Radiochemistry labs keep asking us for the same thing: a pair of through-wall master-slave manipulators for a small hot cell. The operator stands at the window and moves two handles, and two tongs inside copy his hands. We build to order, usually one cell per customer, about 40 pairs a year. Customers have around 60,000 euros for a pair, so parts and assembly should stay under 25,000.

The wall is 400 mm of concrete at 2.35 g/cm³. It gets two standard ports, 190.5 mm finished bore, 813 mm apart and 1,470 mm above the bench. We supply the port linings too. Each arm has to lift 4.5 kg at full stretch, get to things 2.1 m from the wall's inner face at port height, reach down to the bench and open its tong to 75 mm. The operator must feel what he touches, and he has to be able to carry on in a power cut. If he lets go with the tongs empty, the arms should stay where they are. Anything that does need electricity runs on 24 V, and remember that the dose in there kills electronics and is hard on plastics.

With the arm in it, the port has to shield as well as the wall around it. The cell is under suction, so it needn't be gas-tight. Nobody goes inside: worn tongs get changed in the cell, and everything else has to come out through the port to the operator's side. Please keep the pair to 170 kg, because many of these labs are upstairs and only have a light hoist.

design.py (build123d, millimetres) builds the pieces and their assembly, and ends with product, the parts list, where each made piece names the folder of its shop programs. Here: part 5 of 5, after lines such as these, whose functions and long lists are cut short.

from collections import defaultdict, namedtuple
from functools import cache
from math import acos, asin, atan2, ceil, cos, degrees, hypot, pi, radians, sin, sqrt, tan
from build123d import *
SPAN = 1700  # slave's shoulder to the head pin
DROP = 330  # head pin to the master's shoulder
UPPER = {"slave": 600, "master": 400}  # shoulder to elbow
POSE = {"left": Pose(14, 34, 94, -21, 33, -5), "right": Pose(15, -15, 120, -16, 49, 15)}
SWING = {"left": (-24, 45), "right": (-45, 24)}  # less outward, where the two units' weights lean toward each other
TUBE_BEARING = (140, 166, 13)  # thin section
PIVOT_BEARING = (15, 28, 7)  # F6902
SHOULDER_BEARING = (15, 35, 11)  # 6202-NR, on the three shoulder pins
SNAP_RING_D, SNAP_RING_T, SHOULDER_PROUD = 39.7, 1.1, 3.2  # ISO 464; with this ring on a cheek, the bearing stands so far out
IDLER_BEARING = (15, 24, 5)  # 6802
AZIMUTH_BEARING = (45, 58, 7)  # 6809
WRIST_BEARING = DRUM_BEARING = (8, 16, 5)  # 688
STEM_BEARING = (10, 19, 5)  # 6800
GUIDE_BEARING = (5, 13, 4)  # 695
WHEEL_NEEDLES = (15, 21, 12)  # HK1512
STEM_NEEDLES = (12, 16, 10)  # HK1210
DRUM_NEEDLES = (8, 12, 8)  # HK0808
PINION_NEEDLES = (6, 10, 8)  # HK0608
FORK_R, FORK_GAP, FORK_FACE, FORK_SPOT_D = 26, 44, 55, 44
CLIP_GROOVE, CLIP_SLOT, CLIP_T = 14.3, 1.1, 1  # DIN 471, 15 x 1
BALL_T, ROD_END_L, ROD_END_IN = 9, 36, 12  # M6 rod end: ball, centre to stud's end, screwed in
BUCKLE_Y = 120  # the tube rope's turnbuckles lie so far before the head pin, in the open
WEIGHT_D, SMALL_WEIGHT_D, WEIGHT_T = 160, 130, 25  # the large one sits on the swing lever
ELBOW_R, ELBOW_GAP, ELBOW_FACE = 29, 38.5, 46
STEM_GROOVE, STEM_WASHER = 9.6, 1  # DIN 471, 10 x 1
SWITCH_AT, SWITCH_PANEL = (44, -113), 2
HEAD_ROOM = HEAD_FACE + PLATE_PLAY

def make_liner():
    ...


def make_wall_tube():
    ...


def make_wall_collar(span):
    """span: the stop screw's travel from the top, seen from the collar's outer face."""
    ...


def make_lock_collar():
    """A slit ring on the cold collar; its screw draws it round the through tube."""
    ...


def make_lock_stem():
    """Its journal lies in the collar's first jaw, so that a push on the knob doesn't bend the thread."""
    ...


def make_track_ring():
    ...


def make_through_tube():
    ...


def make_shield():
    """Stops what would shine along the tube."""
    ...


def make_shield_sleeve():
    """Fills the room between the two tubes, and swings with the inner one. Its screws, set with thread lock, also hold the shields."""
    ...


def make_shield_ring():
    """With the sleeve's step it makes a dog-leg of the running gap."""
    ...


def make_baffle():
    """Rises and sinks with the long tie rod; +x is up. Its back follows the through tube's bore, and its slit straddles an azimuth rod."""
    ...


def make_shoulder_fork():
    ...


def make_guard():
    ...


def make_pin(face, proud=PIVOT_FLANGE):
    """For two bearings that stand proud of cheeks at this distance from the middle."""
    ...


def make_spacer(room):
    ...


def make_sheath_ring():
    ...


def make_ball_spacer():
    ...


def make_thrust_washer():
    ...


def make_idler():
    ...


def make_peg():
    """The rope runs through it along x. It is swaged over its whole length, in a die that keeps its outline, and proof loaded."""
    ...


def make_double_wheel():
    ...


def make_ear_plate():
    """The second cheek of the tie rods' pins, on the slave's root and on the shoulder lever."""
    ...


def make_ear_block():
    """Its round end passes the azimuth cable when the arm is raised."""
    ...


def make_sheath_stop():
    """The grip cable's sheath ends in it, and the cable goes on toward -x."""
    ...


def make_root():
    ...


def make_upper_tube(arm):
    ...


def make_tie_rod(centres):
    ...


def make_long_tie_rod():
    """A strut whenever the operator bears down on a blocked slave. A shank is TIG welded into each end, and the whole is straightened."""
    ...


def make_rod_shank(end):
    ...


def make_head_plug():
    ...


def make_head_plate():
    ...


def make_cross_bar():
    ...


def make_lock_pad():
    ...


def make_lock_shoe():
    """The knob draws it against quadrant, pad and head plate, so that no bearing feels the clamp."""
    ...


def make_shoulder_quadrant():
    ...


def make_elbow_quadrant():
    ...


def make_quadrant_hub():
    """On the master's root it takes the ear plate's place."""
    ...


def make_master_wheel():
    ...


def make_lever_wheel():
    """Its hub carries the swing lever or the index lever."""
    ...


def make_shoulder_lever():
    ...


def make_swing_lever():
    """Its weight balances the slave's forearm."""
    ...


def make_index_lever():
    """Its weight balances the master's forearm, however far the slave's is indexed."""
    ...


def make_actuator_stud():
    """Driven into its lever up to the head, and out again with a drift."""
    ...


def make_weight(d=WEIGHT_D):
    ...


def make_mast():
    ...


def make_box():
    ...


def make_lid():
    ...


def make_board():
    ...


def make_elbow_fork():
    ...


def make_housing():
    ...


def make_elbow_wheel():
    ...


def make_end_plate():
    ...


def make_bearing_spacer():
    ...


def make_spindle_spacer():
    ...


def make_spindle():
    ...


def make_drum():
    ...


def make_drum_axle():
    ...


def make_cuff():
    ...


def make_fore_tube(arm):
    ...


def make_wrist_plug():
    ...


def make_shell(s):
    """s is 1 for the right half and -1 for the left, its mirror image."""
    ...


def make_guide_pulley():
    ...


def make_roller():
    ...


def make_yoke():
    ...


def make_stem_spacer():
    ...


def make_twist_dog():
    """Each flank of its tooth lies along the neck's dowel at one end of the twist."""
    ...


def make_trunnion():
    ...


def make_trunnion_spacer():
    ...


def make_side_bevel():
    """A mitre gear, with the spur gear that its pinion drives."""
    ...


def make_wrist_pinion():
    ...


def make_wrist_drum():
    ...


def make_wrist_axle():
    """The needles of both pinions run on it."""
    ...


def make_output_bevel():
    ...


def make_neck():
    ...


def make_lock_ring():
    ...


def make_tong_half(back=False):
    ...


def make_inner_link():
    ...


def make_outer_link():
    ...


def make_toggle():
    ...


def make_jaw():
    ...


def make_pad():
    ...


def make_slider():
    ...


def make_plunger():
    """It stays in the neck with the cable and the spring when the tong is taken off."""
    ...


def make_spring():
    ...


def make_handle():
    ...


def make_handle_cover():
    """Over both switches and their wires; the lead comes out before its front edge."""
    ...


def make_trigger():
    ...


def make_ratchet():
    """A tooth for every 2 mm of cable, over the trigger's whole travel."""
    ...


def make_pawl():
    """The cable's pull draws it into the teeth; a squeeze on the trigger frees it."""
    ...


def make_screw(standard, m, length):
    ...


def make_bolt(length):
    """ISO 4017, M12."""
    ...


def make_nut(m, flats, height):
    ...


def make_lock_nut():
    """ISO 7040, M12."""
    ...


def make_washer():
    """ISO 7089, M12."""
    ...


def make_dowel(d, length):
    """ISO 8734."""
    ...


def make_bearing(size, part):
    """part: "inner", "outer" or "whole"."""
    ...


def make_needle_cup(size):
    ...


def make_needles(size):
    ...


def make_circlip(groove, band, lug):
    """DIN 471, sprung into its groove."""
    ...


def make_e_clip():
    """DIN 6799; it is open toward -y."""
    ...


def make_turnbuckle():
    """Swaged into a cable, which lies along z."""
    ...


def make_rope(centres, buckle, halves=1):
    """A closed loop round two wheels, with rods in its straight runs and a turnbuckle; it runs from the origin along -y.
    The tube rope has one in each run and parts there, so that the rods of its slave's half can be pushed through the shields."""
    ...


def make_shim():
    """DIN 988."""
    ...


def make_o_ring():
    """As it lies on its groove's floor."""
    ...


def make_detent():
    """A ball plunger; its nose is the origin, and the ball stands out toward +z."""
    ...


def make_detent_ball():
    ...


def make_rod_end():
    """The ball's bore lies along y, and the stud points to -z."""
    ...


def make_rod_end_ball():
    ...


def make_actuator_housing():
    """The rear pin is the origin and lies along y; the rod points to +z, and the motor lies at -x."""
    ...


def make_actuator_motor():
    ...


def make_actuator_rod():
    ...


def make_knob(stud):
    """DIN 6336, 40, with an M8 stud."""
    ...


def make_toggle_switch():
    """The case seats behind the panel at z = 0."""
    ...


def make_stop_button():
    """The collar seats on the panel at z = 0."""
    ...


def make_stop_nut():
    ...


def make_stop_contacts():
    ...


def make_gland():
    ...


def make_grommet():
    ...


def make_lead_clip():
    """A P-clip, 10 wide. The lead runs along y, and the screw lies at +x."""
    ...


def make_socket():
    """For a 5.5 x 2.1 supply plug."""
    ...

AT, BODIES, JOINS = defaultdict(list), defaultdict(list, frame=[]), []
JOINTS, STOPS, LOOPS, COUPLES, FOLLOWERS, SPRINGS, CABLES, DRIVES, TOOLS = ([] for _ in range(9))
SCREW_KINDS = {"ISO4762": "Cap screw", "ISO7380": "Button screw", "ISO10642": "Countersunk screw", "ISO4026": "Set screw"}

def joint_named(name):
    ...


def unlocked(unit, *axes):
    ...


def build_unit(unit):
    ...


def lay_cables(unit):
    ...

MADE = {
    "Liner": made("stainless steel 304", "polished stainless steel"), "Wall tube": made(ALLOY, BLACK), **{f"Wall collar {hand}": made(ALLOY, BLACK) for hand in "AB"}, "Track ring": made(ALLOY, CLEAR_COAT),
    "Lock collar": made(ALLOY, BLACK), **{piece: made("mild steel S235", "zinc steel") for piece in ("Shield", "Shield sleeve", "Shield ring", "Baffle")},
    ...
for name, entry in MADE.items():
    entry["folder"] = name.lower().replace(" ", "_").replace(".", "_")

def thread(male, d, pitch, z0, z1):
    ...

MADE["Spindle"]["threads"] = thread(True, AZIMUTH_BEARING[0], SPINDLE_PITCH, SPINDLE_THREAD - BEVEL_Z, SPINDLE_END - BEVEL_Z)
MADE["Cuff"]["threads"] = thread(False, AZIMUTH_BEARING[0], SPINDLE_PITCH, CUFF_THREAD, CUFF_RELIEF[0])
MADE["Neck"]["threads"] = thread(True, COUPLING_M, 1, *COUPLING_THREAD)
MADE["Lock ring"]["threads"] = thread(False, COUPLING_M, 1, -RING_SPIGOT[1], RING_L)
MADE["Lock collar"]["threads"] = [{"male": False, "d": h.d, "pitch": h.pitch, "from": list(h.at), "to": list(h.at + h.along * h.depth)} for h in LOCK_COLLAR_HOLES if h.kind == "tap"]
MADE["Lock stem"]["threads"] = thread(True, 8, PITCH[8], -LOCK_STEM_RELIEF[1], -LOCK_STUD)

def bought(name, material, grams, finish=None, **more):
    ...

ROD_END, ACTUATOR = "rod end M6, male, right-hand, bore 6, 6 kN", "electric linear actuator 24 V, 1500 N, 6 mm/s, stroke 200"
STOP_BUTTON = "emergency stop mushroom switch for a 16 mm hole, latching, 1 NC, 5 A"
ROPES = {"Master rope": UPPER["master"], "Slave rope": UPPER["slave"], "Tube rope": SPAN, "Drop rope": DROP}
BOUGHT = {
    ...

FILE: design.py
    "Circlip 10": bought("shaft circlip DIN 471 10 x 1, groove 9.6 x 1.1", "stainless spring steel", 0.4, "stainless steel", flexible=True),
    **{name: bought("wire rope loop 4 mm, 7 x 19, stainless, 10.7 kN, with swaged 5 mm rods and turnbuckle", "stainless steel", round(0.31 * centres), "dark grey steel") for name, centres in ROPES.items()},
    "Rod end": bought(ROD_END, "zinc steel", 13.6, threads=thread(True, 6, 1, -ROD_END_L, -14)), "Rod end ball": bought(ROD_END, "bearing steel", 5.4, "chrome"),
    "Jam nut": {"bought": "ISO4035 M6"}, "Lock nut M12": {"bought": "ISO7040 M12"}, "Washer M12": {"bought": "ISO7089 M12"},
    **{f"Bolt M12x{length}": {"bought": f"ISO4017 M12x{length}"} for length in (55, 60, 80, 120)},
    "Actuator housing": bought(ACTUATOR, "aluminium and zinc", 549, "aluminium"), "Actuator motor": bought(ACTUATOR, "steel", 273, "black paint"),
    "Actuator rod": bought(ACTUATOR, "stainless steel", 398, "chrome"),
    "Lock knob M8x30": bought("star knob 40, M8x30 stud, DIN 6336", "pa6, glass-filled", 33, "black plastic", threads=thread(True, 8, 1.25, 0, -30)),
    "Lead clip": bought("nylon P-clip 4 mm, 10 wide, M4, black", "pa6", 0.55, "black plastic", flexible=True),
    "Index switch": bought("toggle switch M6, (on)-off-(on), SPDT, 3 A 250 V", "brass", 4, "nickel plated", threads=thread(True, 6, 0.75, 0.5, 9)), "Switch nut": {"bought": "ISO4035 M6x0.75"},
    "Stop button": bought(STOP_BUTTON, "pa6", 11, "red plastic", threads=thread(True, 16, 1, -9.5, -0.5)),
    "Stop button nut": bought(STOP_BUTTON, "pa6", 1.5, "grey plastic", threads=thread(False, 16, 1, -SWITCH_PANEL - 4, -SWITCH_PANEL)), "Stop button contacts": bought(STOP_BUTTON, "pa6", 5, "grey plastic"),
    "Grommet": bought("rubber grommet for an 8 mm hole, 8 x 5, 1.5 mm panel", "rubber", 0.5, "black rubber", flexible=True),
    "Gland": {"bought": "GLAND M12"}, "Supply socket": {"bought": "JACK 5.5x2.1"},
}

if __name__ == "__main__":
    order = []
    for unit in POSE:
        order += build_unit(unit).steps
        lay_cables(unit)
    for name in AT:
        kind, _, size = name.rpartition(" ")
        if kind == "Dowel":
            d, length = map(int, size.split("x"))
            BOUGHT[name] = bought(f"hardened dowel pin {d} m6 x {length}, stainless steel C1, ISO 8734", "hardened stainless steel, 52 HRC", round(0.0061 * d**2 * length, 2), "stainless steel")
        for standard in (k for k, v in SCREW_KINDS.items() if v == kind):
            BOUGHT[name] = {"bought": f"{standard} {size}", "finish": "stainless steel"}

    assembly = Compound(children=[
        *[at * make_wall_tube() for at in AT["Wall tube"]],  # Wall tube
        *[at * make_through_tube() for at in AT["Through tube"]],  # Through tube
        *[at * make_track_ring() for at in AT["Track ring"]],  # Track ring
        *[at * make_wall_collar(SWING["left"]) for at in AT["Wall collar A"]],  # Wall collar A
        *[at * make_wall_collar(SWING["right"]) for at in AT["Wall collar B"]],  # Wall collar B
        *[at * make_liner() for at in AT["Liner"]],  # Liner
        *[at * make_shield() for at in AT["Shield"]],  # Shield
        *[at * make_shield_sleeve() for at in AT["Shield sleeve"]],  # Shield sleeve
        *[at * make_shield_ring() for at in AT["Shield ring"]],  # Shield ring
        *[at * make_baffle() for at in AT["Baffle"]],  # Baffle
        *[at * make_lock_collar() for at in AT["Lock collar"]],  # Lock collar
        *[at * make_lock_stem() for at in AT["Lock stem"]],  # Lock stem
        *[at * make_shoulder_fork() for at in AT["Shoulder fork"]],  # Shoulder fork
        *[at * make_head_plug() for at in AT["Head plug"]],  # Head plug
        *[at * make_head_plate() for at in AT["Head plate"]],  # Head plate
        *[at * make_cross_bar() for at in AT["Cross bar"]],  # Cross bar
        *[at * make_pin(HEAD_ROOM, SHOULDER_PROUD) for at in AT["Head pin"]],  # Head pin
        *[at * make_shoulder_lever() for at in AT["Shoulder lever"]],  # Shoulder lever
        *[at * make_ear_plate() for at in AT["Ear plate"]],  # Ear plate
        *[at * make_ear_block() for at in AT["Ear block"]],  # Ear block
        *[at * make_spacer(1) for at in AT["Spacer 1"]],  # Spacer 1
        *[at * make_spacer(1.5) for at in AT["Spacer 1.5"]],  # Spacer 1.5
        *[at * make_spacer(2.5) for at in AT["Spacer 2.5"]],  # Spacer 2.5
        *[at * make_spacer(3) for at in AT["Spacer 3"]],  # Spacer 3
        *[at * make_spacer(4.7) for at in AT["Spacer 4.7"]],  # Spacer 4.7
        *[at * make_spacer(5) for at in AT["Spacer 5"]],  # Spacer 5
        *[at * make_spacer(6.2) for at in AT["Spacer 6.2"]],  # Spacer 6.2
        *[at * make_spacer(7.2) for at in AT["Spacer 7.2"]],  # Spacer 7.2
        *[at * make_spacer(8.5) for at in AT["Spacer 8.5"]],  # Spacer 8.5
        *[at * make_spacer(21.2) for at in AT["Spacer 21.2"]],  # Spacer 21.2
        *[at * make_thrust_washer() for at in AT["Thrust washer"]],  # Thrust washer
        *[at * make_idler() for at in AT["Idler"]],  # Idler
        *[at * make_sheath_ring() for at in AT["Sheath ring"]],  # Sheath ring
        *[at * make_housing() for at in AT["Elbow housing"]],  # Elbow housing
        *[at * make_drum_axle() for at in AT["Drum axle"]],  # Drum axle
        *[at * make_drum() for at in AT["Azimuth drum"]],  # Azimuth drum
        *[at * make_spindle() for at in AT["Spindle"]],  # Spindle
        *[at * make_spindle_spacer() for at in AT["Spindle spacer"]],  # Spindle spacer
        *[at * make_bearing_spacer() for at in AT["Bearing spacer"]],  # Bearing spacer
        *[at * make_end_plate() for at in AT["End plate"]],  # End plate
        *[at * make_cuff() for at in AT["Cuff"]],  # Cuff
        *[at * make_elbow_wheel() for at in AT["Elbow wheel"]],  # Elbow wheel
        *[at * make_elbow_fork() for at in AT["Elbow fork"]],  # Elbow fork
        *[at * make_pin(ELBOW_FACE) for at in AT["Elbow pin"]],  # Elbow pin
        *[at * make_upper_tube("master") for at in AT["Master upper tube"]],  # Master upper tube
        *[at * make_root() for at in AT["Root"]],  # Root
        *[at * make_sheath_stop() for at in AT["Sheath stop"]],  # Sheath stop
        *[at * make_fore_tube("master") for at in AT["Master forearm tube"]],  # Master forearm tube
        *[at * make_yoke() for at in AT["Yoke"]],  # Yoke
        *[at * make_roller() for at in AT["Roller"]],  # Roller
        *[at * make_output_bevel() for at in AT["Output bevel"]],  # Output bevel
        *[at * make_stem_spacer() for at in AT["Stem spacer"]],  # Stem spacer
        *[at * make_twist_dog() for at in AT["Twist dog"]],  # Twist dog
        *[at * make_trunnion() for at in AT["Trunnion"]],  # Trunnion
        *[at * make_side_bevel() for at in AT["Side bevel"]],  # Side bevel
        *[at * make_wrist_pinion() for at in AT["Wrist pinion"]],  # Wrist pinion
        *[at * make_wrist_drum() for at in AT["Wrist drum"]],  # Wrist drum
        *[at * make_wrist_axle() for at in AT["Wrist axle"]],  # Wrist axle
        *[at * make_trunnion_spacer() for at in AT["Trunnion spacer"]],  # Trunnion spacer
        *[at * make_shell(-1) for at in AT["Left shell"]],  # Left shell
        *[at * make_shell(1) for at in AT["Right shell"]],  # Right shell
        *[at * make_guide_pulley() for at in AT["Guide pulley"]],  # Guide pulley
        *[at * make_wrist_plug() for at in AT["Wrist plug"]],  # Wrist plug
        *[at * make_handle() for at in AT["Handle"]],  # Handle
        *[at * make_trigger() for at in AT["Trigger"]],  # Trigger
        *[at * make_ratchet() for at in AT["Ratchet"]],  # Ratchet
        *[at * make_pawl() for at in AT["Pawl"]],  # Pawl
        *[at * make_handle_cover() for at in AT["Handle cover"]],  # Handle cover
        *[at * make_neck() for at in AT["Neck"]],  # Neck
        *[at * make_lock_ring() for at in AT["Lock ring"]],  # Lock ring
        *[at * make_double_wheel() for at in AT["Double wheel"]],  # Double wheel
        *[at * make_master_wheel() for at in AT["Master wheel"]],  # Master wheel
        *[at * make_lever_wheel() for at in AT["Lever wheel"]],  # Lever wheel
        *[at * make_peg() for at in AT["Rope peg"]],  # Rope peg
        *[at * make_quadrant_hub() for at in AT["Quadrant hub"]],  # Quadrant hub
        *[at * make_shoulder_quadrant() for at in AT["Shoulder quadrant"]],  # Shoulder quadrant
        *[at * make_elbow_quadrant() for at in AT["Elbow quadrant"]],  # Elbow quadrant
        *[at * make_lock_pad() for at in AT["Lock pad"]],  # Lock pad
        *[at * make_lock_shoe() for at in AT["Lock shoe"]],  # Lock shoe
        *[at * make_long_tie_rod() for at in AT["Long tie rod"]],  # Long tie rod
        *[at * make_rod_shank("slave") for at in AT["Slave rod shank"]],  # Slave rod shank
        *[at * make_rod_shank("head") for at in AT["Head rod shank"]],  # Head rod shank
        *[at * make_tie_rod(DROP) for at in AT["Short tie rod"]],  # Short tie rod
        *[at * make_ball_spacer() for at in AT["Ball spacer"]],  # Ball spacer
        *[at * make_swing_lever() for at in AT["Swing lever"]],  # Swing lever
        *[at * make_index_lever() for at in AT["Index lever"]],  # Index lever
        *[at * make_actuator_stud() for at in AT["Actuator stud"]],  # Actuator stud
        *[at * make_upper_tube("slave") for at in AT["Slave upper tube"]],  # Slave upper tube
        *[at * make_fore_tube("slave") for at in AT["Slave forearm tube"]],  # Slave forearm tube
        *[at * make_spring() for at in AT["Tong spring"]],  # Tong spring
        *[at * make_slider() for at in AT["Slider"]],  # Slider
        *[at * make_plunger() for at in AT["Plunger"]],  # Plunger
        *[at * make_tong_half() for at in AT["Tong half"]],  # Tong half
        *[at * make_tong_half(True) for at in AT["Tong back"]],  # Tong back
        *[at * make_toggle() for at in AT["Toggle"]],  # Toggle
        *[at * make_inner_link() for at in AT["Inner link"]],  # Inner link
        *[at * make_outer_link() for at in AT["Outer link"]],  # Outer link
        *[at * make_jaw() for at in AT["Jaw"]],  # Jaw
        *[at * make_pad() for at in AT["Pad"]],  # Pad
        *[at * make_pin(FORK_FACE, SHOULDER_PROUD) for at in AT["Shoulder pin"]],  # Shoulder pin
        *[at * make_guard() for at in AT["Guard"]],  # Guard
        *[at * make_mast() for at in AT["Mast"]],  # Mast
        *[at * make_box() for at in AT["Control box"]],  # Control box
        *[at * make_lid() for at in AT["Lid"]],  # Lid
        *[at * make_board() for at in AT["Relay board"]],  # Relay board
        *[at * make_weight() for at in AT["Weight"]],  # Weight
        *[at * make_weight(SMALL_WEIGHT_D) for at in AT["Small weight"]],  # Small weight
        *[at * make_bearing(TUBE_BEARING, "inner") for at in AT["Tube bearing inner"]],  # Tube bearing inner
        *[at * make_bearing(TUBE_BEARING, "outer") for at in AT["Tube bearing outer"]],  # Tube bearing outer
        *[at * make_knob(30) for at in AT["Lock knob M8x30"]],  # Lock knob M8x30
        *[at * make_bearing(PIVOT_BEARING, "inner") for at in AT["Pivot bearing inner"]],  # Pivot bearing inner
        *[at * make_bearing(PIVOT_BEARING, "outer") for at in AT["Pivot bearing outer"]],  # Pivot bearing outer
        *[at * make_bearing(SHOULDER_BEARING, "inner") for at in AT["Shoulder bearing inner"]],  # Shoulder bearing inner
        *[at * make_bearing(SHOULDER_BEARING, "outer") for at in AT["Shoulder bearing outer"]],  # Shoulder bearing outer
        *[at * make_circlip(CLIP_GROOVE, 2.2, 3.6) for at in AT["Circlip 15"]],  # Circlip 15
        *[at * make_bearing(IDLER_BEARING, "whole") for at in AT["Idler bearing"]],  # Idler bearing
        *[at * make_bearing(DRUM_BEARING, "inner") for at in AT["Drum bearing inner"]],  # Drum bearing inner
        *[at * make_bearing(DRUM_BEARING, "outer") for at in AT["Drum bearing outer"]],  # Drum bearing outer
        *[at * make_bearing(AZIMUTH_BEARING, "inner") for at in AT["Azimuth bearing inner"]],  # Azimuth bearing inner
        *[at * make_bearing(AZIMUTH_BEARING, "outer") for at in AT["Azimuth bearing outer"]],  # Azimuth bearing outer
        *[at * make_grommet() for at in AT["Grommet"]],  # Grommet
        *[at * make_bearing(STEM_BEARING, "inner") for at in AT["Stem bearing inner"]],  # Stem bearing inner
        *[at * make_bearing(STEM_BEARING, "outer") for at in AT["Stem bearing outer"]],  # Stem bearing outer
        *[at * make_circlip(STEM_GROOVE, 1.8, 3.3) for at in AT["Circlip 10"]],  # Circlip 10
        *[at * make_bearing(WRIST_BEARING, "inner") for at in AT["Wrist bearing inner"]],  # Wrist bearing inner
        *[at * make_bearing(WRIST_BEARING, "outer") for at in AT["Wrist bearing outer"]],  # Wrist bearing outer
        *[at * make_bearing(GUIDE_BEARING, "whole") for at in AT["Guide bearing"]],  # Guide bearing
        *[at * make_needles(WHEEL_NEEDLES) for at in AT["Wheel needles inner"]],  # Wheel needles inner
        *[at * make_needle_cup(WHEEL_NEEDLES) for at in AT["Wheel needles outer"]],  # Wheel needles outer
        *[at * make_needles(STEM_NEEDLES) for at in AT["Stem needles inner"]],  # Stem needles inner
        *[at * make_needle_cup(STEM_NEEDLES) for at in AT["Stem needles outer"]],  # Stem needles outer
        *[at * make_needles(DRUM_NEEDLES) for at in AT["Drum needles inner"]],  # Drum needles inner
        *[at * make_needle_cup(DRUM_NEEDLES) for at in AT["Drum needles outer"]],  # Drum needles outer
        *[at * make_needles(PINION_NEEDLES) for at in AT["Pinion needles inner"]],  # Pinion needles inner
        *[at * make_needle_cup(PINION_NEEDLES) for at in AT["Pinion needles outer"]],  # Pinion needles outer
        *[at * make_shim() for at in AT["Shim"]],  # Shim
        *[at * make_o_ring() for at in AT["Port O-ring"]],  # Port O-ring
        *[at * make_detent() for at in AT["Detent"]],  # Detent
        *[at * make_detent_ball() for at in AT["Detent ball"]],  # Detent ball
        *[at * make_toggle_switch() for at in AT["Index switch"]],  # Index switch
        *[at * make_nut(6, 10, 3) for at in AT["Switch nut"]],  # Switch nut
        *[at * make_lead_clip() for at in AT["Lead clip"]],  # Lead clip
        *[at * make_rope(UPPER["master"], UPPER["master"] / 2) for at in AT["Master rope"]],  # Master rope
        *[at * make_rope(DROP, DROP / 2) for at in AT["Drop rope"]],  # Drop rope
        *[at * make_rod_end() for at in AT["Rod end"]],  # Rod end
        *[at * make_rod_end_ball() for at in AT["Rod end ball"]],  # Rod end ball
        *[at * make_nut(6, 10, 3) for at in AT["Jam nut"]],  # Jam nut
        *[at * make_actuator_housing() for at in AT["Actuator housing"]],  # Actuator housing
        *[at * make_actuator_motor() for at in AT["Actuator motor"]],  # Actuator motor
        *[at * make_actuator_rod() for at in AT["Actuator rod"]],  # Actuator rod
        *[at * make_e_clip() for at in AT["E-clip"]],  # E-clip
        *[at * make_rope(SPAN, SPAN - BUCKLE_Y, halves=2) for at in AT["Tube rope"]],  # Tube rope
        *[at * make_rope(UPPER["slave"], UPPER["slave"] / 2) for at in AT["Slave rope"]],  # Slave rope
        *[at * make_turnbuckle() for at in AT["Turnbuckle"]],  # Turnbuckle
        *[at * make_gland() for at in AT["Gland"]],  # Gland
        *[at * make_socket() for at in AT["Supply socket"]],  # Supply socket
        *[at * make_stop_button() for at in AT["Stop button"]],  # Stop button
        *[at * make_stop_nut() for at in AT["Stop button nut"]],  # Stop button nut
        *[at * make_stop_contacts() for at in AT["Stop button contacts"]],  # Stop button contacts
        *[at * make_washer() for at in AT["Washer M12"]],  # Washer M12
        *[at * make_bolt(55) for at in AT["Bolt M12x55"]],  # Bolt M12x55
        *[at * make_bolt(60) for at in AT["Bolt M12x60"]],  # Bolt M12x60
        *[at * make_bolt(120) for at in AT["Bolt M12x120"]],  # Bolt M12x120
        *[at * make_lock_nut() for at in AT["Lock nut M12"]],  # Lock nut M12
        *[at * make_bolt(80) for at in AT["Bolt M12x80"]],  # Bolt M12x80
        *[at * make_screw("ISO7380", 3, 6) for at in AT["Button screw M3x6"]],  # Button screw M3x6
        *[at * make_screw("ISO7380", 3, 8) for at in AT["Button screw M3x8"]],  # Button screw M3x8
        *[at * make_screw("ISO7380", 4, 10) for at in AT["Button screw M4x10"]],  # Button screw M4x10
        *[at * make_screw("ISO7380", 4, 12) for at in AT["Button screw M4x12"]],  # Button screw M4x12
        *[at * make_screw("ISO7380", 4, 6) for at in AT["Button screw M4x6"]],  # Button screw M4x6
        *[at * make_screw("ISO7380", 4, 8) for at in AT["Button screw M4x8"]],  # Button screw M4x8
        *[at * make_screw("ISO7380", 5, 10) for at in AT["Button screw M5x10"]],  # Button screw M5x10
        *[at * make_screw("ISO7380", 5, 30) for at in AT["Button screw M5x30"]],  # Button screw M5x30
        *[at * make_screw("ISO7380", 5, 50) for at in AT["Button screw M5x50"]],  # Button screw M5x50
        *[at * make_screw("ISO7380", 8, 20) for at in AT["Button screw M8x20"]],  # Button screw M8x20
        *[at * make_screw("ISO4762", 4, 12) for at in AT["Cap screw M4x12"]],  # Cap screw M4x12
        *[at * make_screw("ISO4762", 4, 16) for at in AT["Cap screw M4x16"]],  # Cap screw M4x16
        *[at * make_screw("ISO4762", 4, 40) for at in AT["Cap screw M4x40"]],  # Cap screw M4x40
        *[at * make_screw("ISO4762", 6, 12) for at in AT["Cap screw M6x12"]],  # Cap screw M6x12
        *[at * make_screw("ISO4762", 8, 30) for at in AT["Cap screw M8x30"]],  # Cap screw M8x30
        *[at * make_screw("ISO10642", 4, 10) for at in AT["Countersunk screw M4x10"]],  # Countersunk screw M4x10
        *[at * make_screw("ISO10642", 4, 12) for at in AT["Countersunk screw M4x12"]],  # Countersunk screw M4x12
        *[at * make_screw("ISO10642", 4, 16) for at in AT["Countersunk screw M4x16"]],  # Countersunk screw M4x16
        *[at * make_screw("ISO10642", 5, 12) for at in AT["Countersunk screw M5x12"]],  # Countersunk screw M5x12
        *[at * make_screw("ISO10642", 5, 16) for at in AT["Countersunk screw M5x16"]],  # Countersunk screw M5x16
        *[at * make_screw("ISO10642", 5, 25) for at in AT["Countersunk screw M5x25"]],  # Countersunk screw M5x25
        *[at * make_screw("ISO10642", 6, 16) for at in AT["Countersunk screw M6x16"]],  # Countersunk screw M6x16
        *[at * make_screw("ISO10642", 6, 25) for at in AT["Countersunk screw M6x25"]],  # Countersunk screw M6x25
        *[at * make_screw("ISO10642", 6, 30) for at in AT["Countersunk screw M6x30"]],  # Countersunk screw M6x30
        *[at * make_screw("ISO10642", 6, 60) for at in AT["Countersunk screw M6x60"]],  # Countersunk screw M6x60
        *[at * make_dowel(2, 20) for at in AT["Dowel 2x20"]],  # Dowel 2x20
        *[at * make_dowel(3, 10) for at in AT["Dowel 3x10"]],  # Dowel 3x10
        *[at * make_dowel(3, 12) for at in AT["Dowel 3x12"]],  # Dowel 3x12
        *[at * make_dowel(3, 20) for at in AT["Dowel 3x20"]],  # Dowel 3x20
        *[at * make_dowel(3, 30) for at in AT["Dowel 3x30"]],  # Dowel 3x30
        *[at * make_dowel(4, 16) for at in AT["Dowel 4x16"]],  # Dowel 4x16
        *[at * make_dowel(4, 20) for at in AT["Dowel 4x20"]],  # Dowel 4x20
        *[at * make_dowel(4, 22) for at in AT["Dowel 4x22"]],  # Dowel 4x22
        *[at * make_dowel(4, 24) for at in AT["Dowel 4x24"]],  # Dowel 4x24
        *[at * make_dowel(4, 30) for at in AT["Dowel 4x30"]],  # Dowel 4x30
        *[at * make_dowel(5, 30) for at in AT["Dowel 5x30"]],  # Dowel 5x30
        *[at * make_dowel(5, 50) for at in AT["Dowel 5x50"]],  # Dowel 5x50
        *[at * make_dowel(6, 26) for at in AT["Dowel 6x26"]],  # Dowel 6x26
        *[at * make_dowel(8, 80) for at in AT["Dowel 8x80"]],  # Dowel 8x80
        *[at * make_dowel(10, 26) for at in AT["Dowel 10x26"]],  # Dowel 10x26
        *[at * make_screw("ISO4026", 4, 12) for at in AT["Set screw M4x12"]],  # Set screw M4x12
        *[at * make_screw("ISO4026", 5, 6) for at in AT["Set screw M5x6"]],  # Set screw M5x6
        *[at * make_screw("ISO4026", 6, 8) for at in AT["Set screw M6x8"]],  # Set screw M6x8
    ])

    def work(seconds, left, right):
        moves = ("swing", "master shoulder", "master elbow", "master azimuth", "master elevation", "master twist", "index")
        return {"move": {f"{unit} {m}": v for unit, values in (("left", left), ("right", right)) for m, v in zip(moves, values)}, "seconds": seconds}

    def both(name, end, seconds):
        return {"move": {f"{unit} {name}": end * joint_named(f"{unit} {name}")["range"][1] for unit in POSE}, "seconds": seconds}

    product = {
        "name": "Articulated through-wall master-slave manipulators, a pair",
        "yearly": 40,
        "pieces": {**MADE, **BOUGHT},
        "bodies": dict(BODIES),
        "joins": JOINS,
        "joints": JOINTS,
        "stops": STOPS,
        "loops": LOOPS,
        "couples": COUPLES,
        "followers": FOLLOWERS,
        "springs": SPRINGS,
        # Supply: one rail of 24 V, 2 A, from a plug-in adapter through the socket, the board's 2.5 A fuse and the stop button, which cuts the drive.
        # Index actuator (1.5 A): two reversing relays on the board, by the two-core lead through the box's upper gland; it has its own end switches.
        # Index switch and stop button, both on the handle: by the five-core lead through the master's forearm and the box's lower gland; the switch works the two relay coils.
        # Nothing in the cell is electric.
        "cables": CABLES,
        "order": order,
        "drives": DRIVES,
        "tools": TOOLS,
        "show": [
            {"move": {name: turn for unit in POSE for name, turn in unlocked(unit, "swing", "shoulder", "elbow").items()}, "seconds": 0.3},
            work(1.2, (-14, -20, -15, 21, 0, 5, 0), (-15, 25, -40, 16, -30, -15, 0)),
            both("trigger", 1, 0.5), both("pawl", 1, 0.2),
            work(1.5, (-30, -45, 0, 80, 50, 90, -30), (8, 10, -40, -70, 35, -100, -15)),
            work(1.1, (-8, -25, -20, -40, 10, -60, -15), (-5, 30, -50, 60, -30, 60, 0)),
            both("pawl", 0, 0.2), both("trigger", 0, 0.4),
            work(1, (0,) * 7, (0,) * 7),
        ],
        "spec": {"grams": 170000, "volts": 24},
        "stands": False,
        "mounted": [f"Liner-{k}" for k in range(1, len(POSE) + 1)],
    }
